**Hand-over note after the visit to a regional hospital group**

Their cleaners finish a room, then infection control wants it irradiated with 254 nm light with nobody inside. Today a nurse wheels a lamp stand about. They want a self-driving UV-C disinfection robot, 300 a year across their sites.

What they asked for:
- At most 1,050 long, 750 wide and 1,900 mm high; 160 kg at most.
- Light on all sides, at least 15 W/m² at 1 m. Two hours of lit running per charge, on 1,850 W in total.
- At least 1.2 m/s in corridors, 5 % ramps, 12 mm door sills. Braking within 1 m on a wet floor (friction 0.3).
- It must not tip when someone pushes with 100 N at 1.5 m height. With flat batteries, staff must be able to push it away.
- Nobody may be exposed: the light goes out if a person appears or the detection fails. ISO 3691-4 applies.
- It is wiped with disinfectant daily and stands in its own light.
- It must use their 24 V docks: 180 mm high, two contacts on the centreline at 82 and 122 mm above the floor, 15 A.
- The operator's tablet, 250 x 170 x 9 mm, parks and charges on board.
- Batteries and their fuses must be reachable without taking lamps out. Lamps are changed in stores with a 2.1 m ceiling.

Our side: factory cost under €16,000, and €40,000 for all tooling. We build sheet-metal equipment in small batches, and two fitters will assemble this.

The designer's answer:

**Loads that follow from the brief**

I plan for 140 kg, so 1,373 N.
- Ramp: 5 % slope, 2 % rolling drag and 0.5 m/s² of acceleration need 0.07 × 1,373 + 70 = 166 N.
- Energy: 1,850 W × 2 h = 3.7 kWh.
- Push: 100 N at 1.5 m is 150 Nm about the floor.

**Getting light out on all sides**

1. *Eight upright lamps round a mast.* If a third of a 180 W lamp's power leaves as UV, four lamps spread over a 1 m sphere give 240 / 12.6 = 19 W/m². That leaves little for glass and reflector losses above the required 15. Eight give 38, or 29 with their ballasts set to 75 %. A one-sided panel must be turned, and lights each wall only part of the time. The lamps stand on a 115 mm radius round an eight-sided mirror, each in a 35 mm quartz sleeve that can be wiped.

2. *Lamps leave sideways.* Drawn straight up, a 1 m lamp would reach 2.6 m. The upper plate's seats are therefore open to the rim. With the cap, the push guard and the lamp's ring off, lamp and sleeve rise 55 mm, clear the lower ring and swing out.

3. *A 100 x 3 mm aluminium mast.* Carried by the mast, the 100 N push bends the tube by under 0.5 mm, and the sleeves' 3 mm of end float keeps that bending off the glass. Its bore carries one cable and cooling air. Two crossed 3 mm hats spread its foot over the deck. At 1.5 m a hand would meet a quartz sleeve, so a push guard of three aluminium hoops hangs there from the upper plate, 8 mm clear of the glass. I estimate that the push bends it by 2 to 3 mm, still to be measured. A cage over the lamps' whole height would have to come off for each wiping.

**Keeping grip on sills and wet floors**

4. *Two driven wheels amidships, four casters.* At the size limits, an axle 150 mm from the rear would sweep a front corner through 975 mm; a central one sweeps 645 mm. Rigid wheels fail here: front casters on a 12 mm sill lift a central axle by 5 to 7 mm. Each wheel therefore hangs on a sprung carrier with about 15 mm of travel each way.

5. *450 N on each driven wheel.* The spring gives 687 N at 98 mm from the pivot, so 396 N at the wheel's 170 mm; the carrier's weight adds the rest. Braking unloads this trailing arm to 395 N. At friction 0.3 the pair can still slow the robot at 237 / 140 = 1.7 m/s², but down a 5 % ramp only at (237 − 69) / 140 = 1.2, so stops are ramped at 1.

6. *Carriers of 5 mm S355.* I estimate 175 MPa standing and 210 on a sill, still to be measured. S235 would leave too little.

7. *Gearmotors of 250 W.* A planetary stage of 7:1 and spur gears of 44:20 give 15.4:1. Each wheel needs 166 × 0.0625 / 2 = 5.2 Nm and has 9 rated, 18 peak. The spur stage lifts the motor 40 mm, leaving 16 mm between it and the carrier's web. The outer 6004 bearing sees 450 × 54.5 / 25 = 980 N, a light load for it. Spring brakes hold the robot; a T-handle at the rear releases both by rope.

**Fitting 3.7 kWh low down**

8. *Four packs of 24 V, 40 Ah.* They hold 3.84 kWh and match the docks. One lies on a drawer in the steel bay, three on the deck at 350 mm. The inverter sits over the left one, which saves floor area but buries that pack.

**Putting the light out**

9. *The safety controller decides, not the robot's computer.* Four 110° person sensors look down from the cap. Their closed contacts form two pulsed loops; a person, a dead sensor or a broken core opens them, and the lamp relays lose their supply. Two 270° scanners at opposite corners guard the floor. The stop button has two channels.

**A skin that is wiped and irradiated**

10. *ASA, thermoformed.* An injection mould for a 930 x 660 mm hood would exceed the tooling budget; a folded steel shell has seams that hold dirt. Four forming tools serve hood, cap, side skirts and end skirts; the two service panels are cut from flat sheet. Hood, cap and panels are painted. The hood is 5 mm with 3° of draft. Eight scuppers drain the tower's foot onto the crown. The tablet slides into a 15° pocket with its own drain hose and charging pad.

**Making it at 300 a year**

- Hood, cap, skirts: thermoform, then trim; they need draft and rounded edges.
- Floor, bay, brackets, hatches, trays, deck, carriers, push guard: laser and press brake, mostly 2 to 5 mm, no dies of their own. The floor, bay and push guard are welded.
- Gear cases, lids, lamp plates: milled 6061, with the bearing seat and dowel holes of each drive part cut in one setting.
- Wheel shafts: turned, milled and ground 42CrMo4. Gears: hobbed, hardened and ground.
- Posts, mast fittings, collar, PTFE sleeve rings: turned. Mast tubes: sawn and welded.
- Busbar and links: laser-cut copper, tinned. Dock block and drawer rails: acetal.
- Diffusers: sawn acrylic extrusion. Springs: coiled. Pads: die cut.
- Three FR4 boards serve power, lamps and sensors.

**Bought**

Gearmotors, wheels, casters, bearings, scanners, depth camera, computer, controllers, packs, inverter, ballasts, lamps, quartz, contactors, isolator, fans and buttons.

**Cables and hoses**

- The inverter draws 54 A, behind a 125 A fuse, an isolator and two contactors. Its 25 mm² cable would also bear the 72 A of undimmed lamps.
- Cables cross the deck in grommets and are tied down. Only the leads of the motors, their brakes and encoders flex.
- Hood and cap each part at one plug.

**Assembly by two fitters**

1. Weld the chassis, ream the pivot lugs in line, then coat it.
2. Build each drive on the bench. Pin both with one cross shaft while the springs are slack, then jack them up.
3. Fit casters, bay electronics, scanners, skirts and light strips.
4. Bolt on the deck, mast, ballasts, switchgear, deck packs and inverter.
5. Fit the lower lamp plate, then lower the hood over the mast.
6. Fit reflector, upper plate, lamps, push guard and cap.
7. Slide in the drawer and close both service panels.

**Check against the brief**

The left pack's way out, asked for below under service, is not yet in the model that follows, and holds up its release.

- Size: met, 930 x 662 x 1,710 mm over the panel screws' heads.
- Mass: met, 140 kg.
- Light: to be tested; the 29 W/m² is before losses, the push guard's shadow among them.
- Power: met. At full output, currents of 72 and 5.6 A would make 1,862 W before any driving, 12 W too much. The ballasts are therefore set to 75 %: 0.75 × 1,728 + 134 = 1,430 W. That leaves 420 W for driving, where 166 N at 1.25 m/s take 207 W at the wheels and 207 / 0.9 = 230 W from the motors, so motors and controller together need an efficiency of only 55 %. Each ballast draws 0.75 × 1.7 = 1.28 A, and under 1 A the lamp board reports a failed run.
- Two hours: met. New packs give 3,840 / 1,430 = 2.7 h, standing still; undimmed lamps would leave 2.06 h, and nothing for driving and ageing. Two lit hours take 2.86 kWh. Rolling all the while, 27 N at 1.25 m/s with half the power lost on the way, adds 0.14 kWh. The 0.84 kWh left let the packs age by a fifth.
- Speed: met, 1.25 m/s; on empty packs the motors still reach about 1.3.
- Ramp: met, 5.2 Nm against 9.
- Sills: to be tested. At 0.5 m/s the robot carries 17 J, against about 12 J to lift both driven wheels. From standstill against the sill, grip alone won't do it: the robot backs off and takes a run of 0.5² / (2 × 1) = 0.13 m, which at 1 m/s² needs 140 + 27 = 167 N. In a run twice as long the front casters, already across, could meet the sill again.
- Braking: met on a level floor, 1.25² / 2 = 0.78 m after the scanner's reaction. Down a wet 5 % ramp the stop takes 140 + 69 = 209 N against 237, to be tested; at 1.5 m/s² it would take 279. The motors' cut-off and the spring brakes are both held off for 1.4 s, since a stop from full speed lasts 1.25 s.
- Push: tipping met, about 205 Nm against 150 with the casters turned inward, after it has leaned 2° as a carrier drops to its stop. At 1.5 m the hand meets the push guard, whose bending and shadow are to be measured. Below 1.45 m a hand still meets a quartz sleeve, whose strength is to be tested.
- Flat batteries: brakes release by hand; pushing force to be tested.
- Exposure and ISO 3691-4: to be tested and assessed.
- Wiping and UV: to be tested, also behind the push guard's hoops.
- Dock: heights and current met. The contacts stand only 2 to 4 mm proud of the skirt at their own heights, and about 1 mm proud of its foot, which leans outward, so docking is to be tested. If the dock's face reaches down to the foot, the contacts must be made longer. A full charge takes over 10 h.
- Tablet: parking met. Charging to be tested, since the pad needs an inductive receiver in the tablet.
- Service: met for the fuse block. Missed for one pack of four and the fuse inside it: the left one needs the inverter, hood and lamps off. The hood's left wall needs a service panel too, and the inverter shelf an outer side that unscrews to let the pack slide out, since it also holds the pack in place; the stiffness of both has to be checked.
- Lamp change: met, about 1.9 m with room for hands.
- Cost and tooling: not costed. Four forming tools, sheet parts and bought gearmotors serve them. Before release, all parts and labour have to be priced against €16,000, and all tooling against €40,000: the forming tools, the diffusers' extrusion die, the pads' cutting die and the jigs.
- Two fitters: not shown for 300 robots a year; the hours for each robot have to be worked out.

design.py (build123d, millimetres) builds the pieces and their assembly, and ends with product, the parts list, where each made piece names the folder of its shop programs. Its other words: bodies: what moves as one, the first standing still; joins: how the copies of a body hold; joints: a tree, each at 0 in the pose drawn; stops: copies that meet at the end of a range; couples: gears, screws, belts and cables; rolls: how it runs on the floor; springs: their two ends; cables: drawn only; order: each copy with the way it comes from, and how far; show: about six seconds of the product at work; along: threaded on before the wire is fixed; yearly: how many are made in a year; spec: the ratings, loads, sizes and flows of such a product; drives: what moves each axis; unit: two parts of one bought reducer or screw; harnesses: wires and cables with their ends, holds and runs, cut to length; tolerances: datums, sizes and fits that matter, by piece. Part 1 of 5:

FILE: design.py
"""UV-C disinfection robot: an eight-lamp tower and its hood on a six-wheeled, differentially driven platform.

x runs lengthwise with the platform's front at -x; the left side is at -y.
"""
import functools
import math
import re

from build123d import *


# ---------------------------------------------------------------- sizes

# Hood
hood_l, hood_w, hood_corner, hood_draft = 930, 660, 105, 3
hood_wall = 5
rim_z, crown_z, neck_z = 225, 620, 660
crown_r, shoulder_r, flare_r, lip_r, lip_round = 5000, 25, 110, 160, 9
neck_d = 284
window_z, window_pitch, camera_window = 297, 84, (40, 22)
vent_z, vent_slot = 290, (130, 10)
socket_y, socket_z, socket_window = -190, 275, (46, 40)
tablet_z, tablet_slope, tablet_slot = 520, 15, (190, 17)
isolator_z, isolator_window = 412, (66, 64)
button_x, button_ys, button_hole = 404, (48, 0, -48), 22.5
collar_d, collar_bore, collar_h, collar_round, collar_screw_r = 312, 283, 10, 4, 149
scuppers, scupper_w, scupper_h = 8, 12, 3
hood_fix = [(x, y) for y in (303, -303) for x in (-335, 335)]
hood_bracket_t, collar_thread, glue_gap = 2, 6, 0.2

# Service panels in the hood's rear and right walls
REAR, RIGHT, FRONT = 0, 90, 180  # the walls' headings
OPENINGS = {REAR: (461, 420, 196), RIGHT: (380, 590, 370)}  # the middle's height, width, height; the right one runs out at the rim
PANEL_SCREWS = {REAR: [(u, v) for u in (-180, -60, 60, 180) for v in (-88.5, 88.5)], RIGHT: [(u, v) for apart, v in ((571, -135), (571, 20), (530, 175.5), (180, 175.5)) for u in (-apart / 2, apart / 2)]}
panel_t, panel_corner, panel_gap, panel_hole, panel_shoulder, gasket_t = 4, 25, 1, 8, 6, 3
frame_t, frame_lap, frame_rebate, frame_bar_z, frame_bar_w = 1.5, 12, 17, 362, 18
frame_bond_w, frame_bond = 10, 1

# Skirts and light strips
base_l, base_w = 890, 580
ledge_z, arch_z, skirt_z = 173, 139, 50
skirt_depth, skirt_wall, skirt_draft, skirt_edge, skirt_corner = 40, 3, 3, 6, 32
arch_r, toe_r = 50, 16
side_skirt = (-340, 445, 200, 218)  # scanner end, closed end, half the panel at its foot and at the arches
end_skirt = (-246, 180, 115, 140)  # closed end, scanner end, and the same
side_screws, end_screws, ledge_screw_in = (-290, 40, 370), (-150, 130), 8
side_light, end_light = (-330, 410), (-236, 170)
light_section = [(1, 0), (16.5, 0), (16.5, 15.5), (26, 15.5), (40.5, 4), (40.5, -4), (43, -4), (43, 5), (27, 18), (14, 18), (14, 2.5), (1, 2.5)]
light_foot, tape_out, tape_short = 2.5, 24, 5
side_stays, end_stays, stay_tenon, stay_drop, stay_gap = 220, 120, 28, 105, 2
power_button_u, power_button_hole = -212, 16.5
contact_zs, contact_hole = (122, 82), 18
release_z, release_hole = 100, 50

# Chassis
floor_z, floor_t, floor_l, floor_w = 155, 5, 800, 490
bay_z = floor_z + floor_t
bay_x, bay_y, bay_chamfer, wall_t = 375, 215, 50, 2.5
deck_z, deck_t, deck_l, deck_w, deck_corner = 350, 5, 895, 625, 88
wall_h = deck_z - deck_t - bay_z
posts, post_d, post_spigot = [(x, y) for x in (-245, 245) for y in (-190, 190)], 25, 12
scanner_out, scan_z, scanner_back, scanner_w = 20, 200, 55, 102
scanner_gap = (scanner_out + bay_chamfer / 2) * math.sqrt(2)  # from the optical axis to the wall
scanner_fix_z, scanner_plug_z, scanner_screw_x, scanner_screw_y = 258, 304, -35, 16
camera_l, camera_h, camera_t, camera_screws, camera_plug_y = 124, 29, 27, 45, 36
lens_x, lens_z, camera_tilt = -452, window_z - 3, 15  # it sees the floor from 0.9 m ahead, and the cap's height from 1.3 m
hatch_z, hatch_t, hatch, hatch_opening, hatch_screws = 287, 2, (290, 104), (250, 92), (270, 70)
side_hatch_z, side_hatch, side_opening, side_hatch_screws = 245, (236, 130), (196, 112), (216, 70)
light_hole, camera_hole, aerial_hole = (185, 182), (camera_plug_y, 218), (178, 280)  # y and z in the front wall
dock_x, dock_hole = -430, (-252, 30)
sounder_at, drain_at = (230, -20), (60, 0)
release_x, release_travel, lever_r, lever_swing = 390, 25, 48, 30
lever_stop = 40  # beyond the handle's stroke, so that a carrier can drop with the brakes released

# Running gear
wheel_d, wheel_w, track = 125, 32, 445
axle_z = wheel_d / 2
casters, trail = [(x, y) for x in (-305, 305) for y in (-202.5, 202.5)], 38
caster_plate, caster_holes = (105, 80, 4), (80, 60)

# Drive carriers
pivot_x, pivot_z, pivot_d, bush_d, swing = -170, 78, 16, 18, 5
carrier_t, cheek_in, cheek_out, web_z, tab_z = 5, 86.5, 158.5, 52.5, 104  # middle planes of the sheet
web_taper_ys, web_root_r = (110, 130), 12  # the web's free edge under the motor: at the inner cheek's end, and at the outer cheek's
lug_ys, lug_w, tenon_w, tenon_play = (80, 165), 44, 20, 0.3
clip_y, clip_t, clip_groove, cross_shaft_l = 168, 1.3, 12, 346
spring_x, spring_y, spring_d, spring_wire, spring_coils, spring_free = -72, 122.5, 40, 5, 8, 131  # 690 N as fitted: 450 N on each drive wheel
jack_x, lug_bore = -115, pivot_d + 0.03
seat_t, seat_h = 3, 15
spring_z = web_z + carrier_t / 2 + seat_t
spring_l = floor_z - seat_t - spring_z
buffer_x, buffer_y, buffer_h, stop_z, stop_web_x, stop_screws = -70, 60, 40, 53, -110, [(-134, -45), (-134, 45)]

# Wheel drive; z runs outward along the axle from the case's joint face, y upward
joint_y, lid_t, case_t = 172, 11, 33
case_w, case_h, case_corner, case_mid = 88, 110, 10, 20
module, gear_teeth, pinion_teeth, backlash, planet_ratio = 1.25, 44, 20, 0.1, 7
motor_up = module * (gear_teeth + pinion_teeth) / 2
gear_z, gear_w, pinion_z, pinion_w, pinion_bore = 1, 12, 0.5, 13, 12
gear_room, pinion_room = (61, 15), (32, 19)  # across, deep
outer_bearing, inner_bearing, seal = (20, 42, 12), (12, 28, 8), (20, 35, 5)  # bore, outside, width
seat_d, hub_l, gear_seat_d, gear_grip, collar_r = 16, 26, 20, 0.03, 12.5  # the gear is pressed on, H6/r5
hub_z = track / 2 - wheel_w / 2 - joint_y
KEYS = {seat_d: (5, 3), gear_seat_d: (6, 3.5)}  # DIN 6885, by shaft: width, depth
gear_key_l, wheel_key_l = 10, 20  # square-ended and round-ended: 82 and 88 MPa at the peak torque
gear_key_z, wheel_key_z = gear_z + gear_key_l / 2, hub_z + hub_l / 2
keyways = [(gear_seat_d, gear_key_z, gear_key_l + KEYS[gear_seat_d][0]), (seat_d, wheel_key_z, wheel_key_l)]  # shaft, middle, length
motor_d, motor_spigot, motor_bolt_r = 63, 32, 25
motor_hole = motor_d + 2  # in the carrier; it lies near a bend, and is cut after bending
reducer_l, stator_l, brake_l, encoder_l = 40, 75, 26, 13
carrier_bolts = [(x, y) for x in (-36, 36) for y in (17.5, 62.5)]
lid_screws, case_dowels = [(-35, -26), (35, -26)], [(-38, -8), (38, 40)]
bearing_grip, bearing_play = 0.008, 0.01  # the turning inner rings on k5; the outer rings slide into H7
lead_in, edge_break, dowel_seat = 0.4, 0.4, 3.98
dowel_hole, dowel_slot = 4.02, (5, 4.04)  # the lid slips over two ISO 2338 m6 pins: the hole locates it, the slot clocks it

# Lamp module under the hood
pack_l, pack_w, pack_h, pack_foot = 330, 150, 95, 3
tray_t, strap_t, strap_w, strap_pitch, strap_screw_y, tray_w = 2, 2, 25, 180, 86.5, 188
pad_l, pad_t, pad_corner, pad_gap = 140, 6, 2, 4
stack_x, stack_y, bay_pack_x, tie_rod_l = -50, 208, -135, 212
drawer_z, drawer_tail, drawer_lip, drawer_ear, drawer_ear_y = 194, 190, 90, 25, 85  # it passes over the light strip
slide_rail_t, slide_rail_pitch, slide_rail_screws, slide_rail_thread, hook_l = 12, 126, 304, 13, 12
inverter_l, inverter_h, shelf_l, inverter_holes = 340, 90, 374, (356, 100)
ballast_x, ballast_ys, ballast_holes = -280, (-87, -29, 29, 87), 274
fans, fan_d, fan_t, fan_holes, filter_t = [(-305, 10), (345, -218)], 120, 25, 105, 2
screen_t, screen_w, screen_window, screen_margin, screen_screw_y, screen_tab_y = 1, 99, (87, 108), 6, 113, 126
seal_strip, seal_h, antenna_at = 8, 10, (-410, aerial_hole[0])
pedestal_h, pedestal_t, pedestal_w, pedestal_spans, pedestal_foot, pedestal_screws = 150, 3, 170, (190, 180), 23, 120
busbar_x, busbar_w, busbar_t, busbar_pitch, busbar_ways, insulator_h = 165, 20, 6, 20, 8, 25
switch_x, fuse_block_y, contactor_ys, drive_fuse_at, precharge_at = 285, 75, (-55, -120), (205, -250), (264, -240)
fuse_stud_h, fuse_main_y, contactor_h, contactor_poles, link_t, link_w = 22, -68, 58, 26, 3, 18
deck_grommets = [(215, 35), (160, -135), (352, -135), (408, -132), (282, 188), (-243, -140)]
grommet_hole, small_grommet_hole = 32, 20
earths = [(150, -280), (-112, -101)]  # for the inverter and for the tower
tablet_l, tablet_w, tablet_t, tablet_out = 250, 170, 9, 14
pocket_w, pocket_h, pocket_wall, pocket_tail, charger_x, charger_window = 173, 12, 2, 28, 65, 50
funnel_l, funnel_w, funnel_lip, pocket_screws = 40, 200, 8, [(x, y) for x in (160, 15) for y in (-97, 97)]
pocket_gasket, pocket_gasket_band, pocket_gasket_t, pocket_gap = (222, 42), 11, 6, 4
sump_l, sump_w, spigot_l, spigot_seat, hose_bore, drain_bore = 16, 130, 30, 8.1, 8, 5
stand_x, stand_w, stand_waist, stand_t, stand_foot, stand_top, stand_screws = 405, 212, 100, 4, 32, 48, 196
isolator_d, isolator_holes, isolator_poles, isolator_back = 56, 62, 28, 62

# Tower
lamps, lamp_r, lamp_d, lamp_l, lamp_z, lamp_lift = 8, 115, 19, 1000, 628, 55
sleeve_d, sleeve_wall, sleeve_l = 35, 1.5, 927  # it stands in its lower ring, with 3 free under the upper ring's lip
cushion_z, cushion_w, cushion_depth, cushion_cord = 3.5, 2.65, 1.7, 2  # the O-rings' grooves: 15 % of squeeze
plate_d, plate_t, lower_plate_z, upper_plate_z = 278, 6, 654, 1602
sleeve_gate, neck_strip = sleeve_d + 2, 4
reflector_af, reflector_t, reflector_seam, groove_w, groove_depth, reflector_screw_r = 150, 1, 0.6, 2.5, 3.5, 63
cap_d, cap_h, cap_z, cap_round, cap_draft = 300, 110, 1600, 24, 2
cap_wall = 3.2  # drawn from 5 mm sheet
ring_d, ring_flange, ring_h, ring_play = 40, 44, 15, 0.2
vent_ring_d, vent_ring_flange, vent_ring_lip, vent_ring_seat, vent_ring_h = 43, 47, 3, 18, 29
vent_ports, vent_port_d, vent_port_z = 6, 10, 11.5
lamp_screw_y, keeper_screw_y, keeper_w, clip_strip, keeper_t = 24, 29, 36, 0.5, 2
mast_d, mast_wall, cable_bore = 100, 3, 50  # the bores also pass cool air from the hood up into the cap
flange_d, flange_t, flange_bolt_r, flange_spigot = 165, 10, 70, 60
mast_ring_d, mast_ring_t, mast_ring_screw_r, mast_ring_bore, pilot_d, pilot_h = 146, 8, 64, 80, 110, 5
head_t, head_spigot, head_screw_r = 10, 58, 38
boss_d, boss_r, boss_thread = 20, 110, 13
shield_d, shield_bore, shield_t, shield_post_h = 284, 80, 1, 35
guard_r, guard_w, guard_t, guard_bend, guard_screw_r = 141.5, 22, 3, 2.5, 131  # the hangers pass between the upper plate's rim and the cap
guard_hoop, guard_hoop_zs = (282, 298), (1450, 1500, 1550)  # inside and outside; the cap's screws come in above them
sensor_z, sensor_l, sensor_hole, sensor_tilt, sensor_seat, sensor_bracket_t = 1662, 34, 18, 35, 22, 1.5
mast_z = deck_z + pedestal_h + flange_t
mast_foot_l = lower_plate_z - mast_ring_t - mast_z
mast_l = upper_plate_z - head_t - lower_plate_z - pilot_h
shield_z = upper_plate_z + plate_t + shield_post_h
boss_l = cap_z + cap_h - cap_wall - glue_gap - shield_z - shield_t

# Boards: length, width
board_t, board_margin, standoff_h = 1.6, 5, 10
power_board, lamp_board, sensor_board = (100, 160), (170, 120), (70, 36)
mains_fuse_at, mains_fuse_peg = (34, 26), 16 * 2.54  # Schurter FUP holder

CLEAR = {3: 3.4, 4: 4.5, 5: 5.5, 6: 6.6, 8: 9}
CLINCH = {3: (4.2, 6.3, 1.5), 5: (6.4, 8.7, 2), 6: (8.7, 11, 4)}  # shank, body, height
UP = (Align.CENTER, Align.CENTER, Align.MIN)
DOWN = (Align.CENTER, Align.CENTER, Align.MAX)
CUT = Mode.SUBTRACT
FLIP = Rot(180, 0, 0)


# ---------------------------------------------------------------- features


def grid(dx, dy):
    """The corners of a centred rectangle, or the ends of a centred line."""
    return [(x, y) for x in sorted({-dx / 2, dx / 2}) for y in sorted({-dy / 2, dy / 2})]


def polar(r, count, start=0):
    return [tuple(Vector(r, 0).rotate(Axis.Z, start + 360 * k / count))[:2] for k in range(count)]


def slope(degrees):
    return math.tan(math.radians(degrees))


def outline(points, plane=Plane.XY):
    """A closed sketch through (u, v) or (u, v, corner radius)."""
    with BuildSketch(plane) as sketch:
        with BuildLine():
            Polyline([p[:2] for p in points], close=True)
        make_face()
        for u, v, radius in (p for p in points if len(p) == 3):
            fillet(sketch.vertices().sort_by_distance((u, v, 0))[0], radius)
    return sketch.sketch


def bent(points, t, plane, r=None):
    """The section of a sheet bent along this middle line, with inside radius r (one thickness if left out)."""
    line, left, right = [Vector(p) for p in points], [], []
    ways = [(b - a).normalized() for a, b in zip(line, line[1:])]
    for point, before, after in zip(line, ways[:1] + ways, ways + ways[-1:]):
        aside = (before + after).rotate(Axis.Z, 90) * (t / 2 / (1 + before.dot(after)))
        turn = before.cross(after).Z
        for side, sign in ((left, 1), (right, -1)):
            radius = [(r or t) + t * (turn * sign < 0)] if abs(turn) > 1e-6 else []
            side.append((*tuple(point + aside * sign)[:2], *radius))
    return outline(left + right[::-1], plane)


def hat(span, height, foot, t, plane):
    """The section of a hat, by its outer span and height, with feet that stand out."""
    leg, toe = span / 2 - t / 2, span / 2 + foot
    return bent([(-toe, t / 2), (-leg, t / 2), (-leg, height - t / 2), (leg, height - t / 2), (leg, t / 2), (toe, t / 2)], t, plane)


def turn(profile, mode=Mode.ADD):
    """Revolves (radius, z) about z."""
    revolve(outline(profile, Plane.XZ), Axis.Z, mode=mode)


def rod(d, z0, z1, at=((0, 0),), plane=Plane.XY, mode=Mode.ADD):
    """Cylinders square to a plane, from z0 to z1."""
    with Locations([plane.location * Pos(u, v, (z0 + z1) / 2) for u, v in at]):
        Cylinder(d / 2, abs(z1 - z0), mode=mode)


def holes(d, z0, z1, at=((0, 0),), plane=Plane.XY):
    rod(d, z0, z1, at, plane, CUT)


def block(dx, dy, z0, z1, at=((0, 0),), r=0, mode=Mode.ADD):
    """Upright blocks from z0 to z1, with corners of radius r."""
    with BuildSketch(Plane.XY.offset(z0)) as plan:
        with Locations(*at):
            RectangleRounded(dx, dy, r) if r else Rectangle(dx, dy)
    extrude(plan.sketch, z1 - z0, mode=mode)


def slots(length, width, z0, z1, at, plane=Plane.XY, rotation=0):
    with BuildSketch(plane.offset(z0)) as plan:
        with Locations(*at):
            SlotOverall(length, width, rotation=rotation)
    extrude(plan.sketch, z1 - z0, mode=CUT)


PITCH = {3: 0.5, 4: 0.7, 5: 0.8, 6: 1, 8: 1.25}
TAP_DRILL = {3: 2.5, 4: 3.3, 5: 4.2, 6: 5, 8: 6.8}


def blind_taps(d, depth, at, plane):
    """Tapped holes into a face, drilled three pitches deeper than their threads."""
    holes(d, 0, -depth, at, plane)
    holes(TAP_DRILL[d], 0, -depth - 3 * PITCH[d], at, plane)


def spur_gear(teeth):
    """Involute teeth of 20 degrees, one of them on +x."""
    pitch_r = module * teeth / 2
    base_r, root_r, tip_r = pitch_r * math.cos(math.radians(20)), pitch_r - 1.25 * module, pitch_r + module
    involute = lambda r: math.tan(math.acos(min(base_r / r, 1))) - math.acos(min(base_r / r, 1))
    half = lambda r: math.degrees((math.pi * module / 2 - backlash) / (2 * pitch_r) + involute(pitch_r) - involute(r))
    with BuildSketch() as sketch:
        with BuildLine():
            for k in range(teeth):
                at = lambda r, angle: Vector(r, 0).rotate(Axis.Z, 360 * k / teeth + angle)
                for side in (-1, 1):
                    Spline([at(r, side * half(r)) for r in (root_r, pitch_r - 0.6 * module, pitch_r, pitch_r + module / 2, tip_r)])
                ThreePointArc(at(tip_r, -half(tip_r)), at(tip_r, 0), at(tip_r, half(tip_r)))
                ThreePointArc(at(root_r, half(root_r)), at(root_r, 180 / teeth), at(root_r, 360 / teeth - half(root_r)))
        make_face()
    return sketch.sketch


# Hub keyways to DIN 6885, by bore: width, and reach from the axis; their roots are rounded for the quench
KEYWAY, keyway_r = {12: (4, 7.8), 16: (5, 10.3), 20: (6, 12.8)}, 0.5


def keyed_bore(d, z0, z1):
    r, (width, reach) = d / 2, KEYWAY[d]
    turn([(0, z0), (r + lead_in, z0), (r, z0 + lead_in), (r, z1 - lead_in), (r + lead_in, z1), (0, z1)], CUT)
    block(reach, width, z0, z1, [(reach / 2, 0)], r=keyway_r, mode=CUT)


# ---------------------------------------------------------------- covers


@functools.cache
def hood_body(inset, low):
    """The hood's outer form, or the room inside it, from height low above its rim."""
    dome, flare, shrink = crown_r - inset, flare_r + inset, inset + low * slope(hood_draft)
    centre, lip = Vector(0, crown_z - rim_z - crown_r), Vector(lip_r, neck_z - rim_z)
    reach, apart = (lip - centre).length, crown_r + flare_r
    way = (lip - centre).normalized().rotate(Axis.Z, -math.degrees(math.acos((reach**2 + apart**2 - flare_r**2) / (2 * reach * apart))))
    foot, hub, top = centre + way * dome, centre + way * apart, lip.Y - inset
    edge = (hub.X - math.sqrt(flare**2 - (hub.Y - top) ** 2), top)
    far = centre + Vector(0, dome).rotate(Axis.Z, -8)
    with BuildPart() as body:
        with BuildSketch(Plane.XY.offset(low)):
            RectangleRounded(hood_l - 2 * shrink, hood_w - 2 * shrink, hood_corner - shrink)
        extrude(amount=lip.Y + 5 - low, taper=hood_draft)
        with BuildSketch(Plane.XZ) as crown:
            with BuildLine():
                Polyline(edge, (0, top), (0, low - 1), (far.X, low - 1), far)
                RadiusArc(foot, far, dome)
                RadiusArc(foot, edge, flare)
            make_face()
            fillet(crown.vertices().sort_by_distance(edge)[0], lip_round - inset)
        revolve(axis=Axis.Z, mode=Mode.INTERSECT)
        shoulder = [e for e in body.edges() if min((e @ 0).Z, (e @ 1).Z) > top / 2 and math.hypot((e @ 0).X, (e @ 0).Y) > foot.X + 5 < math.hypot((e @ 1).X, (e @ 1).Y)]
        fillet(shoulder, shoulder_r - inset)
    return body.part


def on_crown(x, y):
    """The plane that touches the hood's crown, in the hood's coordinates."""
    rise = math.sqrt(crown_r**2 - x**2 - y**2)
    return Plane((x, y, crown_z - rim_z - crown_r + rise), x_dir=(rise, 0, -x), z_dir=(x, y, rise))


def on_wall(heading, z, u=0):
    """A place on the outside of a wall, in the hood's coordinates: x along it, y up it."""
    half = (hood_w if heading == RIGHT else hood_l) / 2
    return Rot(0, 0, heading) * Pos(half - (z - rim_z) * slope(hood_draft), u, z - rim_z) * Plane.YZ.location * Rot(-hood_draft, 0, 0)


collar_screws = polar(collar_screw_r, 4, 45)
HOOD_CUTS = [  # name, wall, height, place along the wall, length, width, corner radius
    *(("camera window", FRONT, window_z, u, *camera_window, camera_window[1] / 2) for u, _ in grid(window_pitch, 0)),
    ("vent", REAR, vent_z, 0, *vent_slot, vent_slot[1] / 2), ("charging socket window", REAR, socket_z, socket_y, *socket_window, socket_window[1] / 2),
    *(("service opening", wall, z, 0, width, height, panel_corner) for wall, (z, width, height) in OPENINGS.items()),
]
ROUTED = Rot(hood_draft, 0, 0)  # the cuts run level through the drafted walls


def make_hood():
    top = neck_z - rim_z
    with BuildPart() as hood:
        add(hood_body(0, 0))
        add(hood_body(hood_wall, -5), mode=CUT)
        holes(neck_d, top - 20, top + 1)
        holes(CLEAR[3], top - 20, top + 1, collar_screws)
        for y in button_ys:
            holes(button_hole, -15, 5, plane=on_crown(button_x, y))
        for _, wall, z, u, length, width, r in HOOD_CUTS:
            with BuildSketch(Plane(on_wall(wall, z, u) * ROUTED)):
                SlotOverall(length, width) if width == 2 * r else RectangleRounded(length, width, r)
            extrude(amount=2 * hood_wall + width / 2 * slope(hood_draft), both=True, mode=CUT)
    return hood.part


def follow_opening(wall, outer, inner, z0, z1):
    """A band between two distances outside a service opening's edge, or a full plate, down to the hood's rim at most."""
    z, width, height = OPENINGS[wall]
    with BuildSketch(Plane.XY.offset(z0)) as band:
        RectangleRounded(width + 2 * outer, height + 2 * outer, panel_corner + outer)
        if inner:
            RectangleRounded(width + 2 * inner, height + 2 * inner, panel_corner + inner, mode=CUT)
        with Locations((0, rim_z - z - height / 2)):
            Rectangle(2 * width, height, mode=CUT)
    extrude(band.sketch, z1 - z0)


def panel_frame(wall):
    """Bonded behind a service opening, it stiffens the wall and takes the panel's screws."""
    z, width, _ = OPENINGS[wall]
    with BuildPart() as frame:
        follow_opening(wall, frame_lap, -frame_rebate, -frame_t, 0)
        if wall == RIGHT:
            block(width, frame_bar_w, -frame_t, 0, [(0, frame_bar_z - z)])
        holes(CLINCH[5][0], -frame_t, 0, PANEL_SCREWS[wall])
    return frame.part


def make_rear_frame():
    return panel_frame(REAR)


def make_side_frame():
    return panel_frame(RIGHT)


def frame_tape(wall):
    """Bonds the frame to the hood, and shears as the hood grows with heat."""
    with BuildPart() as tape:
        follow_opening(wall, frame_lap, frame_lap - frame_bond_w, 0, frame_bond)
    return tape.part


def panel_gasket(wall):
    """The screws' shoulders let the panel squeeze it by a third."""
    with BuildPart() as gasket:
        follow_opening(wall, -2 * panel_gap, -frame_rebate, 0, gasket_t)
        holes(panel_hole, 0, gasket_t, PANEL_SCREWS[wall])
    return gasket.part


panel_back = panel_shoulder - panel_t


def make_side_panel():
    """Behind it lie the two right packs, the hatch of the bay's pack and the front fan's dust screen."""
    with BuildPart() as panel:
        follow_opening(RIGHT, -panel_gap, None, panel_back, panel_shoulder)
        holes(panel_hole, 0, panel_shoulder, PANEL_SCREWS[RIGHT])
    return panel.part


def make_rear_panel():
    """Behind it lie the fuses, the packs' plugs and the rear fan's dust screen."""
    with BuildPart() as panel:
        follow_opening(REAR, -panel_gap, None, panel_back, panel_shoulder)
        holes(panel_hole, 0, panel_shoulder, PANEL_SCREWS[REAR])
        for size, z in ((tablet_slot, tablet_z), (isolator_window, isolator_z)):
            slots(*size, 0, panel_shoulder, [(0, z - OPENINGS[REAR][0])])
    return panel.part


def make_hood_bracket():
    """Bonded inside the hood's wall."""
    t, height = hood_bracket_t, 45
    wall = hood_w / 2 - hood_wall - (deck_z + t / 2 - rim_z) * slope(hood_draft) - glue_gap - t / 2 - hood_fix[0][1]
    with BuildPart() as bracket:
        extrude(bent([(-10, t / 2), (wall, t / 2), (wall - height * slope(hood_draft), t / 2 + height)], t, Plane.YZ), 25, both=True)
        holes(CLINCH[5][0], 0, t)
    return bracket.part


def make_collar():
    """Its scuppers drain the lower lamp plate onto the hood's crown."""
    with BuildPart() as collar:
        turn([(collar_bore / 2, 0), (collar_d / 2, 0), (collar_d / 2, collar_h, collar_round), (collar_bore / 2 + 1, collar_h), (collar_bore / 2, collar_h - 1)])
        blind_taps(3, collar_thread, collar_screws, Plane(FLIP))
        block(collar_d - collar_bore, scupper_w, 0, scupper_h, PolarLocations(collar_screw_r, scuppers, 180 / scuppers).locations, mode=CUT)
    return collar.part


@functools.cache
def cap_body(inset, low):
    radius = lambda z: cap_d / 2 - inset - z * slope(cap_draft)
    with BuildPart() as body:
        turn([(0, low), (radius(low), low), (radius(cap_h - inset), cap_h - inset, cap_round - inset), (0, cap_h - inset)])
    return body.part


# The motion sensors look out and down through the cap's wall, so that their four cones of 110 degrees take in all that lies below them.
# Cool air from the mast leaves through the gap round each barrel.
QUARTERS = [Rot(0, 0, 45 + 90 * k) for k in range(4)]
SENSOR_HOLE = Pos(cap_d / 2 - (sensor_z - cap_z) * slope(cap_draft), 0, sensor_z - cap_z) * Rot(0, 90 - cap_draft, 0)
SENSOR_AIM = SENSOR_HOLE * Pos(0, 0, -cap_wall / 2) * Rot(0, sensor_tilt + cap_draft, 0) * Pos(0, 0, 2)
ON_CAP = [quarter * SENSOR_HOLE for quarter in QUARTERS]


def make_cap():
    with BuildPart() as cap:
        add(cap_body(0, 0))
        add(cap_body(cap_wall, -5), mode=CUT)
        for at in ON_CAP:
            holes(sensor_hole, -2 * cap_wall, 1, plane=Plane(at))
    return cap.part


def make_sensor_bracket():
    """Bonded under the cap's roof, it holds a sensor between two nuts."""
    t, seat = sensor_bracket_t, Plane(SENSOR_AIM * Pos(0, 0, -sensor_seat))
    toe, knee, roof = seat.origin + seat.x_dir * 10, seat.origin - seat.x_dir * 14, cap_h - cap_wall - glue_gap - t / 2
    heel = knee.X - (roof - knee.Z) / slope(sensor_tilt)
    with BuildPart() as bracket:
        extrude(bent([(toe.X, toe.Z), (knee.X, knee.Z), (heel, roof), (heel - 24, roof)], t, Plane.XZ), 11, both=True)
        holes(12.2, -t, t, plane=seat)
    return bracket.part


def make_heat_shield():
    """A bright disc that parts the sensors' room from the lamps' ends."""
    with BuildPart() as shield:
        rod(shield_d, 0, shield_t)
        holes(shield_bore, 0, shield_t)
        holes(CLEAR[5], 0, shield_t, boss_places)
    return shield.part


def make_cap_boss():
    with BuildPart() as boss:
        rod(boss_d, 0, boss_l)
        chamfer(boss.edges().filter_by(GeomType.CIRCLE), lead_in)
        blind_taps(5, boss_thread, [(0, 0)], Plane(FLIP))
    return boss.part


@functools.cache
def skirt_body(sizes, inset, low):
    """A skirt as it lies on its tool: x along its length, y upward to the ledge at 0, z outward from its trimmed rim."""
    start, end, foot, arch = sizes
    band, depth = arch_z - ledge_z, skirt_z - ledge_z
    panel = [(arch, band, arch_r), (foot, depth, toe_r), (-foot, depth, toe_r), (-arch, band, arch_r)]
    with BuildPart() as body:
        with BuildSketch(Plane.XY.offset(low)):
            add(outline([(start, band), (start, 0), (end, 0), (end, band), *panel][::-1]))
            if inset or low:
                offset(amount=-inset - low * slope(skirt_draft), kind=Kind.INTERSECTION)
        extrude(amount=skirt_depth - inset - low, taper=skirt_draft)
        if sizes == side_skirt:
            fillet(body.edges().group_by(Axis.Z)[-1].sort_by(Axis.X)[-1], skirt_corner - inset)
        face_edge = lambda e: e.bounding_box().min.Z > skirt_depth - inset - 0.01 and not (sizes == side_skirt and e.center().X > end - skirt_depth)
        end_edge = lambda e: e.bounding_box().size.Z > 1 and not start + 10 < e.center().X < end - skirt_depth
        fillet([e for e in body.edges() if face_edge(e) or end_edge(e)], skirt_edge - inset)
    return body.part


# A skirt is tipped by its draft, foot outward, so that its ledge lies level: x along it, -y outward, z up.
LEDGE = Plane((0, 0, 0), x_dir=(1, 0, 0), z_dir=(0, 1, slope(skirt_draft)))
power_button_at = (power_button_u, (arch_z - ledge_z) / 2)
on_skirt = lambda z: (0, z - ledge_z - skirt_depth * slope(skirt_draft))
front_openings = [(power_button_hole, power_button_at), *((contact_hole, on_skirt(z)) for z in contact_zs)]
rear_openings = [(release_hole, on_skirt(release_z))]


def skirt(sizes, screws, openings=()):
    with BuildPart() as shell:
        add(skirt_body(sizes, 0, 0))
        add(skirt_body(sizes, skirt_wall, -5), mode=CUT)
        holes(CLEAR[5], -skirt_wall - 1, 1, [(u, -ledge_screw_in) for u in screws], LEDGE)
        for d, at in openings:
            holes(d, skirt_depth - skirt_wall - 1, skirt_depth, [at])
    return shell.part


def make_side_skirt():
    return skirt(side_skirt, side_screws)


def make_front_skirt():
    return skirt(end_skirt, end_screws, front_openings)


def make_rear_skirt():
    return skirt(end_skirt, end_screws, rear_openings)


def diffuser(span, screws):
    """An opal channel over the LED tape, with a foot that the skirt's screws hold."""
    with BuildPart() as channel:
        extrude(outline([(-out, up) for out, up in light_section], Plane.YZ.offset(span[0])), span[1] - span[0], dir=(1, 0, 0))
        holes(CLEAR[5], 0, light_foot, [(u, -ledge_screw_in) for u in screws])
    return channel.part


def make_side_diffuser():
    return diffuser(side_light, side_screws)


def make_end_diffuser():
    return diffuser(end_light, end_screws)


def pocket_reach(z):
    """Where the pocket ends at this height above its floor: a third deep in the rear panel's gasket."""
    return POCKET_MOUTH.X + (z - POCKET_MOUTH.Z) * slope(tablet_slope - hood_draft)


def pocket_plate(middle, lip):
    """Its lip opens wider than the panel's slot."""
    end = pocket_reach(middle + lip)
    extrude(bent([(-pocket_tail, middle), (end - funnel_l, middle), (end, middle + lip)], pocket_wall, Plane.XZ), stand_w / 2, both=True)
    holes(CLEAR[5], middle - pocket_wall, middle + pocket_wall, pocket_screws)


def make_tablet_pocket():
    """The floor, on which the tablet lies at z = 0. Guide, roof, cheeks and charger are bonded to it watertight."""
    with BuildPart() as plate:
        pocket_plate(-pocket_wall / 2, -funnel_lip)
        holes(charger_window, -pocket_wall, 0, [(charger_x, 0)])
    return plate.part


def make_pocket_roof():
    with BuildPart() as plate:
        pocket_plate(pocket_h + pocket_wall / 2, funnel_lip)
    return plate.part


def make_pocket_guide():
    """It leads the tablet in from beyond the slot's ends, and stops it at x = 0. Its closed end gathers what is spilt into the drain."""
    inside, outside, end = pocket_w / 2, stand_w / 2, pocket_reach(0)
    side = [(-pocket_tail, outside), (end, outside), (end, funnel_w / 2, 2), (end - 50, inside, 40), (0, inside, 6), (0, sump_w / 2), (-sump_l, hose_bore)]
    with BuildPart() as guide:
        extrude(outline(side + [(x, -y, *r) for x, y, *r in side[::-1]]), pocket_h, dir=(0, 0, 1))
        holes(spigot_seat, -pocket_tail, -sump_l, [(0, pocket_h / 2)], Plane.YZ)
        holes(CLEAR[5], 0, pocket_h, pocket_screws)
    return guide.part


def make_pocket_cheek():
    """Shuts one side of the pocket's funnel."""
    low, high, back = -pocket_wall, pocket_h + pocket_wall, pocket_reach(0) - funnel_l - 10
    with BuildPart() as cheek:
        corners = [(back, low, 2), *((pocket_reach(z), z) for z in (low - funnel_lip - 1, high + funnel_lip + 1)), (back, high, 2)]
        extrude(outline(corners, Plane.XZ), pocket_wall / 2, both=True)
    return cheek.part


def make_pocket_gasket():
    with BuildPart() as gasket:
        block(*pocket_gasket, -pocket_gasket_t, 0)
        block(*(size - 2 * pocket_gasket_band for size in pocket_gasket), -pocket_gasket_t, 0, mode=CUT)
    return gasket.part


def make_pocket_stand():
    """Carries the battery isolator, and holds the pocket at its slope, so that the tablet's weight keeps it in."""
    seat = Plane(Pos(0, 0, -deck_z) * AT_POCKET * Pos(0, 0, -pocket_wall - stand_t / 2))
    web = Plane(Pos(0, 0, -deck_z) * AT_ISOLATOR)
    along = lambda x: (x, seat.origin.Z + (x - seat.origin.X) * slope(tablet_slope))
    with BuildPart() as stand:
        extrude(bent([(stand_x + stand_foot, stand_t / 2), (stand_x, stand_t / 2), along(stand_x), along(stand_x - stand_top)], stand_t, Plane.XZ), stand_w / 2, both=True)
        with BuildSketch(web):  # a hand passes its waist to the fuses
            with Locations([(u, 13) for u, _ in grid(stand_w + stand_waist, 0)]):
                RectangleRounded(stand_w, 110, 15)
        extrude(amount=-stand_t, mode=CUT)
        holes(isolator_d + 1, -stand_t, 0, plane=web)
        holes(4, -stand_t, 0, grid(isolator_holes, isolator_holes), web)
        holes(5, -stand_t, stand_t, pocket_screws, seat)
        holes(CLEAR[5], 0, stand_t, stand_holes)
    return stand.part


# ---------------------------------------------------------------- where the units stand

HALVES = [Rot(0, 0, 0), Rot(0, 0, 180)]  # the platform repeats after half a turn
SIDES = {"left": -1, "right": 1}
AT_HOOD = Pos(0, 0, rim_z)
AT_PANELS = {wall: AT_HOOD * on_wall(wall, z) * Pos(0, 0, -hood_wall - frame_bond) for wall, (z, _, _) in OPENINGS.items()}  # on their frames
AT_TABLET_SLOT = AT_PANELS[REAR] * Pos(0, tablet_z - OPENINGS[REAR][0], panel_back)
AT_SIDE_LEDGES = [half * Pos(0, skirt_depth - base_w / 2, ledge_z) for half in HALVES]
AT_END_LEDGES = [half * Rot(0, 0, -90) * Pos(0, skirt_depth - base_l / 2, ledge_z) for half in HALVES]
AT_LEDGE_SCREWS = [at * Pos(u, -ledge_screw_in) for places, screws in ((AT_SIDE_LEDGES, side_screws), (AT_END_LEDGES, end_screws)) for at in places for u in screws]
AT_STAYS = [at * Pos(u, 0) for places, apart in ((AT_SIDE_LEDGES, side_stays), (AT_END_LEDGES, end_stays)) for at in places for u, _ in grid(apart, 0)]
AT_SKIRT = LEDGE.location.inverse()
AT_POWER_BUTTON = AT_END_LEDGES[0] * AT_SKIRT * Pos(*power_button_at, skirt_depth)
AT_BUTTONS = [AT_HOOD * on_crown(button_x, y).location for y in button_ys]
AT_DRIVES = [Plane((0, side * joint_y, axle_z), x_dir=(-side, 0, 0), z_dir=(0, side, 0)).location for side in SIDES.values()]
AT_MOTORS = [at * Pos(0, motor_up, -lid_t) for at in AT_DRIVES]
AT_PINIONS = [at * Pos(0, motor_up) * Rot(0, 0, 180 / pinion_teeth) for at in AT_DRIVES]
AT_SCANNERS = [half * Pos(-bay_x - scanner_out, -bay_y - scanner_out, scan_z) * Rot(0, 0, 225) for half in HALVES]
AHEAD = Plane((0, 0, 0), x_dir=(0, 1, 0), z_dir=(-1, 0, 0)).location
AT_CAMERA = Pos(lens_x, 0, lens_z) * Rot(0, camera_tilt, 0) * AHEAD * Pos(0, 0, -camera_t)
AT_HATCHES = [half * Pos(-bay_x, 0, hatch_z) * AHEAD for half in HALVES]
AT_SIDE_HATCHES = [half * Pos(-bay_pack_x, -bay_y, side_hatch_z) * Rot(90, 0, 0) for half in HALVES]
AT_RELEASE = Pos(release_x + floor_t / 2, 0, release_z) * Plane.YZ.location
AT_COMPUTER, AT_ROUTER, AT_MOTOR_CONTROLLER = Pos(-320, -55, bay_z), Pos(-320, 95, bay_z), Pos(150, 0, bay_z)
AT_RAIL = Pos(305, -110, bay_z)
AT_POWER_BOARD = Pos(305, 45, bay_z + standoff_h)
AT_LAMP_BOARD = Pos(-347, -205, deck_z + standoff_h)
AT_SENSOR_BOARD = Pos(0, 0, cap_z + cap_h - cap_wall - glue_gap - standoff_h) * FLIP
AT_SENSOR_BRACKETS = [Pos(0, 0, cap_z) * quarter for quarter in QUARTERS]
AT_SENSORS = [at * SENSOR_AIM for at in AT_SENSOR_BRACKETS]
AT_SOUNDER, AT_DRAIN = Pos(*sounder_at, floor_z) * FLIP, Pos(*drain_at, bay_z)
AT_DRAWER = Pos(bay_pack_x, 0, drawer_z) * Rot(0, 0, 90)
AT_SLIDE_RAILS = [AT_DRAWER * Pos(0, y, bay_z - drawer_z) for _, y in grid(0, slide_rail_pitch)]
AT_TRAYS = [Pos(stack_x, -stack_y, deck_z), Pos(stack_x, stack_y, deck_z)]
AT_PACKS = [*(at * Pos(0, 0, tray_t) for at in (AT_DRAWER, *AT_TRAYS)), AT_TRAYS[1] * Pos(0, 0, tray_t + pack_h - pack_foot)]
AT_INVERTER = AT_PACKS[1] * Pos(0, 0, pack_h + pad_gap + strap_t)
AT_BALLASTS = [Pos(ballast_x, y, deck_z + standoff_h) for y in ballast_ys]
AT_FANS = [Pos(*fans[0], deck_z - deck_t - fan_t), Pos(*fans[1], deck_z) * HALVES[1]]  # the first blows up between the ballasts
AT_SCREEN = Pos(*fans[0], deck_z)
AT_BUSBAR = Pos(busbar_x, 0, deck_z + insulator_h)
AT_FUSE_BLOCK, AT_DRIVE_FUSE = Pos(switch_x, fuse_block_y, deck_z), Pos(*drive_fuse_at, deck_z)
AT_CONTACTORS = [Pos(switch_x, y, deck_z) for y in contactor_ys]
AT_POLES = [at * Pos(0, y, contactor_h) for at in AT_CONTACTORS for _, y in grid(0, contactor_poles)[::-1]]
AT_COMBINER, AT_PRECHARGE, AT_ANTENNA = Pos(340, 215, deck_z), Pos(*precharge_at, deck_z), Pos(*antenna_at, deck_z)
AT_MAIN_FUSE = AT_FUSE_BLOCK * Pos(0, fuse_main_y, fuse_stud_h)
AT_PRECHARGE_FUSE = AT_POLES[2] * Pos(0, 0, link_t)
AT_ISOLATOR = Pos(stand_x + stand_t / 2, 0, isolator_z) * Plane.YZ.location
isolator_terminals = [(u, deck_z + contactor_h - isolator_z, -isolator_back) for u, _ in grid(isolator_poles, 0)[::-1]]
AT_ISOLATOR_POLES = [Pos((AT_ISOLATOR * Pos(at)).position) for at in isolator_terminals]
AT_POCKET = Pos(hood_l / 2 - (tablet_z - rim_z) * slope(hood_draft), 0, tablet_z) * Rot(0, -tablet_slope, 0) * Pos(tablet_out - tablet_l, 0, -tablet_t / 2)
POCKET_MOUTH = (AT_POCKET.inverse() * AT_TABLET_SLOT * Pos(0, 0, -pocket_gap)).position
AT_SPIGOT = AT_POCKET * Pos(-sump_l, 0, pocket_h / 2) * AHEAD
AT_TABLET_CHARGER = AT_POCKET * Pos(charger_x, 0, -pocket_wall) * FLIP
AT_DOCK = Pos(dock_x, 0, floor_z)
AT_SOCKET_BRACKET = Pos(deck_l / 2, socket_y, deck_z - deck_t)
AT_SOCKET = Pos(deck_l / 2, socket_y, socket_z) * Rot(0, 90, 0)
AT_LAMPS = [Rot(0, 0, 360 * k / lamps) * Pos(lamp_r, 0) for k in range(lamps)]

dock_t, dock_w, dock_h, dock_screws = 20, 60, 90, grid(0, 36)
AT_CONTACTS = [Pos(dock_x - dock_t / 2, 0, z) * Rot(0, -90, 0) for z in contact_zs]
camera_bracket_screws, fuse_cover_screws, precharge_holes = [(-392, -20), (-392, 20)], [(24, -34), (24, 54)], grid(24, 40)[1:3]
socket_bracket_screws, socket_screws = [(-22, -14), (-22, 14)], [(-12, -9.5), (12, 9.5)]  # D-size panel cut-out
computer_holes, router_holes, controller_holes, rail_holes = grid(70, 142), grid(0, 112), grid(90, 202), grid(0, 72)
fuse_block_holes, contactor_holes, drive_fuse_holes, combiner_holes = grid(56, 156)[1:3], grid(66, 0), grid(0, 66), grid(0, 92)
stand_holes = [(stand_x + stand_foot - 10, y) for _, y in grid(0, stand_screws)]
strap_holes = grid(strap_pitch, 2 * strap_screw_y)
slide_rail_holes = grid(slide_rail_screws, 0)
drawer_ear_holes = [(y, side_hatch_z - side_hatch_screws[1] / 2 - drawer_z) for y in (-drawer_ear_y, drawer_ear_y)]
pedestal_holes = [grid(pedestal_spans[0] + 28, pedestal_screws), grid(pedestal_screws, pedestal_spans[1] + 28)]
reflector_tabs = (0, 135)
reflector_screws = [polar(reflector_screw_r, 2, angle)[k] for k in (0, 1) for angle in reflector_tabs]
boss_places = polar(boss_r, 4, 22.5)
guard_screws = polar(guard_screw_r, 4, 67.5)


def board_holes(size):
    return grid(size[0] - 2 * board_margin, size[1] - 2 * board_margin)


def spots(places, pattern, z=0):
    """A pattern of points at each of these places."""
    return [at * Pos(u, v, z) for at in (places if isinstance(places, list) else [places]) for u, v in pattern]


def plan(places):
    return [tuple(at.position)[:2] for at in places]


AT_BOARD_SCREWS = [at for place, size in ((AT_POWER_BOARD, power_board), (AT_LAMP_BOARD, lamp_board), (AT_SENSOR_BOARD, sensor_board)) for at in spots(place, board_holes(size))]
deck_nuts = plan(spots(AT_TRAYS, strap_holes)) + stand_holes
ear_t = 3  # the fixing flanges of bought units
AT_BAY_SCREWS = spots(AT_COMPUTER, computer_holes, ear_t) + spots(AT_ROUTER, router_holes, ear_t) + spots(AT_MOTOR_CONTROLLER, controller_holes, ear_t)
AT_UNIT_SCREWS = [
    *spots(AT_BALLASTS, grid(ballast_holes, 0), ear_t), *spots(AT_FUSE_BLOCK, fuse_block_holes, ear_t), *spots(AT_CONTACTORS, contactor_holes, ear_t),
    *spots(AT_DRIVE_FUSE, drive_fuse_holes, ear_t), *spots(AT_COMBINER, combiner_holes, ear_t), *spots(AT_PRECHARGE, precharge_holes, ear_t),
]


# ---------------------------------------------------------------- chassis


def make_floor_plate():
    with BuildPart() as plate:
        with BuildSketch():
            RectangleRounded(floor_l, floor_w, 8)
            with Locations(plan(AT_LEDGE_SCREWS)[:6]):
                RectangleRounded(24, 36, 5)
            with Locations(plan(AT_LEDGE_SCREWS)[6:]):
                RectangleRounded(36, 24, 5)
            with Locations(plan(AT_SCANNERS)):  # guards under the scanners
                Circle(48)
            with Locations((-floor_l / 2, 0)):  # the dock block hangs under this tongue
                RectangleRounded(dock_t - 2 * dock_x - floor_l, dock_w, 5)
        extrude(amount=floor_t)
        block(50, 190, 0, floor_t, r=12, mode=CUT)  # the motor leads rise here
        block(116, 56, 0, floor_t, grid(0, 360), r=6, mode=CUT)  # the gear cases rise here over a bump
        chamfer(plate.edges().filter_by(Plane.XY), edge_break)
        block(tenon_w + tenon_play, floor_t + tenon_play, 0, floor_t, [(pivot_x, side * y) for side in SIDES.values() for y in lug_ys], mode=CUT)
        block(floor_t + tenon_play, tenon_w + tenon_play, 0, floor_t, plan(spots(AT_STAYS[:4], [(0, stay_tenon)])) + [(release_x, 0)], mode=CUT)
        block(tenon_w + tenon_play, floor_t + tenon_play, 0, floor_t, plan(spots(AT_STAYS[4:], [(0, stay_tenon)])), mode=CUT)
        holes(post_spigot, 0, floor_t, posts)
        holes(8, 0, floor_t, plan(spots([Pos(*at) for at in casters], grid(*caster_holes))) + stop_screws + [drain_at])
        holes(6, 0, floor_t, [(x, side * y) for x, y in ((buffer_x, buffer_y), (jack_x, spring_y)) for side in SIDES.values()])
        holes(CLEAR[5], 0, floor_t, plan(spots(AT_DOCK, dock_screws) + spots(AT_SLIDE_RAILS, slide_rail_holes)))
        holes(button_hole, 0, floor_t, [sounder_at])
        holes(grommet_hole, 0, floor_t, [dock_hole])
        holes(5, 0, floor_t, [(spring_x, side * spring_y) for side in SIDES.values()])
        holes(4, 0, floor_t, plan(AT_LEDGE_SCREWS + AT_BAY_SCREWS + spots(AT_RAIL, rail_holes)))
        holes(3, 0, floor_t, plan(AT_BOARD_SCREWS[:4]))
    return plate.part


def make_bay_wall():
    """One end and one side of the bay, with the scanner's seat across the corner between them."""
    x, y = bay_x - wall_t / 2, bay_y - wall_t / 2
    corner = bay_chamfer - wall_t * (1 - math.sqrt(0.5))
    seat = Plane((bay_chamfer / 2 - bay_x, bay_chamfer / 2 - bay_y, -bay_z), x_dir=(1, -1, 0), z_dir=(-1, -1, 0))
    front = Plane((-bay_x, 0, -bay_z), x_dir=(0, 1, 0), z_dir=(1, 0, 0))
    with BuildPart() as wall:
        extrude(bent([(-x, bay_y - wall_t), (-x, corner - y), (corner - x, -y), (bay_x, -y)], wall_t, Plane.XY), wall_h, dir=(0, 0, 1))
        holes(CLINCH[5][0], -wall_t, 0, [(u, scanner_fix_z) for u in (-scanner_screw_y, scanner_screw_y)], seat)
        holes(grommet_hole, -wall_t, 0, [(0, scanner_plug_z)], seat)
        holes(small_grommet_hole, 0, wall_t, [light_hole, camera_hole, aerial_hole], front)
        for at, opening, screws in ((AT_HATCHES[0], hatch_opening, hatch_screws), (AT_SIDE_HATCHES[0], side_opening, side_hatch_screws)):
            face = Plane(Pos(0, 0, -bay_z) * at)
            holes(CLINCH[5][0], -wall_t, 0, grid(*screws), face)
            with BuildSketch(face):
                RectangleRounded(*opening, 10)
            extrude(amount=-wall_t, mode=CUT)
    return wall.part


def make_bay_hatch():
    """With the hood off, the bay's board and controllers come out through the opening behind it."""
    with BuildPart() as cover:
        block(*hatch, 0, hatch_t, r=6)
        holes(CLEAR[5], 0, hatch_t, grid(*hatch_screws))
    return cover.part


def make_side_hatch():
    """Lets cooling air in. The right one holds the pack's drawer shut, behind the left one lies the motor controller."""
    with BuildPart() as cover:
        block(*side_hatch, 0, hatch_t, r=6)
        holes(CLEAR[5], 0, hatch_t, grid(*side_hatch_screws) + [(u, drawer_z + z - side_hatch_z) for u, z in drawer_ear_holes])
        slots(90, 8, 0, hatch_t, [(18 * k, 0) for k in range(-4, 5)], rotation=90)
    return cover.part


def hanging_lug(z, bore):
    """Welded under the floor plate, with its eye at this height."""
    drop, half = floor_z - z, lug_w / 2
    with BuildPart() as lug:
        tenon = [(tenon_w / 2, drop), (tenon_w / 2, drop + floor_t - 1), (-tenon_w / 2, drop + floor_t - 1), (-tenon_w / 2, drop)]
        extrude(outline([(-half, drop), (-half, -20, 16), (half, -20, 16), (half, drop), *tenon]), floor_t / 2, both=True)
        holes(bore, -floor_t, floor_t)
    return lug.part


def make_pivot_lug():
    """The four are drilled and reamed in line after welding."""
    return hanging_lug(pivot_z, lug_bore)


def make_release_lug():
    return hanging_lug(release_z, 16.5)

def make_skirt_stay():
    """Backs a skirt against a kick; its origin is on the ledge."""
    top, back = floor_z - ledge_z, stay_tenon + 17
    face = lambda z: (skirt_wall + stay_gap - skirt_depth + z * slope(skirt_draft), z, 4)
    tenon = [(stay_tenon + side * tenon_w / 2, top + up) for side, up in ((1, 0), (1, floor_t - 1), (-1, floor_t - 1), (-1, 0))]
    with BuildPart() as stay:
        extrude(outline([(back, top), *tenon, face(top), face(-stay_drop), (-26, -stay_drop, 4), (back, top - 12, 4)], Plane.YZ), floor_t / 2, both=True)
    return stay.part


post_profile = [(post_spigot / 2 - 0.6, -4), (post_spigot / 2 - 0.1, -3.5), (post_spigot / 2 - 0.1, 0), (post_d / 2, 0), (post_d / 2, wall_h - 0.5), (post_d / 2 - 0.5, wall_h)]
post_thread = 18


def make_deck_post():
    with BuildPart() as post:
        turn([(0, post_profile[0][1]), *post_profile, (0, wall_h)])
        blind_taps(8, post_thread, [(0, 0)], Plane.XY.offset(wall_h))
    return post.part


def make_scanner_bracket():
    """The scanner tilts between its cheeks, and the slots set its height; the origin is on the optical axis."""
    back, cheek = wall_t / 2 - scanner_gap, (scanner_w + wall_t) / 2
    with BuildPart() as bracket:
        extrude(bent([(scanner_screw_x + 12, -cheek), (back, -cheek), (back, cheek), (scanner_screw_x + 12, cheek)], wall_t, Plane.XY), 24, both=True)
        slots(9, CLEAR[5], -cheek - wall_t, cheek + wall_t, [(scanner_screw_x, z) for z in (-12, 12)], Plane.XZ)
        slots(12, CLEAR[5], back - wall_t, back + wall_t, grid(2 * scanner_screw_y, 0), Plane.YZ, rotation=90)
    return bracket.part


def make_deck():
    with BuildPart() as deck:
        block(deck_l, deck_w, 0, deck_t, r=deck_corner)
        block(*screen_window, 0, deck_t, fans[:1], r=25, mode=CUT)  # the fans blow air into the hood; it leaves up the lamps' sleeves and the mast
        for k in range(-4, 5):
            slots(2 * math.sqrt(57**2 - (13 * k) ** 2) // 1, 8, 0, deck_t, [(x, y + 13 * k) for x, y in fans[1:]])
        holes(grommet_hole, 0, deck_t, deck_grommets)
        holes(small_grommet_hole, 0, deck_t, [drain_at])
        holes(CLEAR[8], 0, deck_t, posts)
        holes(CLEAR[5], 0, deck_t, camera_bracket_screws + plan(spots(AT_SOCKET_BRACKET, socket_bracket_screws)))
        holes(16.5, 0, deck_t, [antenna_at])
        holes(CLEAR[6], 0, deck_t, hood_fix + plan(spots(AT_BUSBAR, busbar_feet)))
        holes(CLINCH[6][0], 0, deck_t, pedestal_holes[0] + pedestal_holes[1])
        holes(CLINCH[5][0], 0, deck_t, deck_nuts)
        holes(5, 0, deck_t, earths)
        holes(4, 0, deck_t, plan(AT_UNIT_SCREWS + spots(AT_FANS, grid(fan_holes, fan_holes)) + spots(AT_SCREEN, [(0, screen_screw_y)])))
        holes(3, 0, deck_t, plan(AT_BOARD_SCREWS[4:8]))
    return deck.part


screen_end = screen_window[1] / 2 + screen_margin


def make_screen_slide():
    """Carries the front fan's dust mesh under the ballasts. It runs between the tips of the fan's screws, and is drawn out to the right by its tab."""
    with BuildPart() as slide:
        extrude(bent([(-screen_end, screen_t / 2), (screen_tab_y, screen_t / 2), (screen_tab_y, 15)], screen_t, Plane.YZ), screen_w / 2, both=True)
        chamfer(slide.edges().filter_by(Axis.Z).group_by(Axis.Y)[0], 8)
        block(*screen_window, 0, screen_t, r=25, mode=CUT)
        holes(CLEAR[4], 0, screen_t, [(0, screen_screw_y)])
    return slide.part


def make_deck_seal():
    """A strip round the deck's edge, which the hood squeezes by a quarter, so that warm air can't return to the fans."""
    with BuildPart() as strip:
        block(deck_l + 2 * seal_strip, deck_w + 2 * seal_strip, -seal_h, 0, r=deck_corner + seal_strip)
        block(deck_l, deck_w, -seal_h, 0, r=deck_corner, mode=CUT)
        legs = [(x, deck_w / 2 + seal_strip) for x, _ in grid(OPENINGS[RIGHT][1] + frame_lap - frame_rebate, 0)]
        block(frame_lap + frame_rebate, 2 * (frame_t + frame_bond), -seal_h, 0, legs, mode=CUT)  # the side frame's legs press it flatter
    return strip.part


def make_camera_bracket():
    """Hangs under the deck, at z = 0, and holds the camera's two eyes close behind the hood's windows."""
    back = Plane(Pos(0, 0, deck_t - deck_z) * AT_CAMERA * Pos(0, 0, -stand_t / 2))
    along = lambda z: (back.origin.X + (z - back.origin.Z) * slope(camera_tilt), z)
    with BuildPart() as bracket:
        extrude(bent([along(back.origin.Z - 12), along(-stand_t / 2), (camera_bracket_screws[0][0] + 10, -stand_t / 2)], stand_t, Plane.XZ), 32, both=True)
        holes(CLEAR[3], -stand_t, stand_t, grid(camera_screws, 0), back)
        holes(5, -stand_t, 0, camera_bracket_screws)
    return bracket.part


dock_thread = 13


def make_dock_block():
    with BuildPart() as insulator:
        block(dock_t, dock_w, -dock_h, 0)
        holes(CLEAR[6], -dock_t, dock_t, [(0, z - floor_z) for z in contact_zs], Plane.YZ)
        blind_taps(5, dock_thread, dock_screws, Plane.XY)
    return insulator.part


contact_profile, contact_thread = [(2.4, -34), (3, -33.4), (3, 0), (7, 0), (7, 11), (6, 12)], 17


def make_dock_contact():
    with BuildPart() as contact:
        turn([(0, contact_profile[0][1]), *contact_profile, (0, contact_profile[-1][1])])
    return contact.part


def make_socket_bracket():
    drop = deck_z - deck_t - socket_z
    face = Plane(Pos(0, 0, -drop) * Rot(0, 90, 0))
    with BuildPart() as bracket:
        extrude(bent([(-40, -floor_t / 2), (-floor_t / 2, -floor_t / 2), (-floor_t / 2, -drop - 22)], floor_t, Plane.XZ), 23, both=True)
        holes(5, -floor_t, 0, socket_bracket_screws)
        holes(24, -floor_t, 0, plane=face)
        holes(3, -floor_t, 0, socket_screws, face)
    return bracket.part
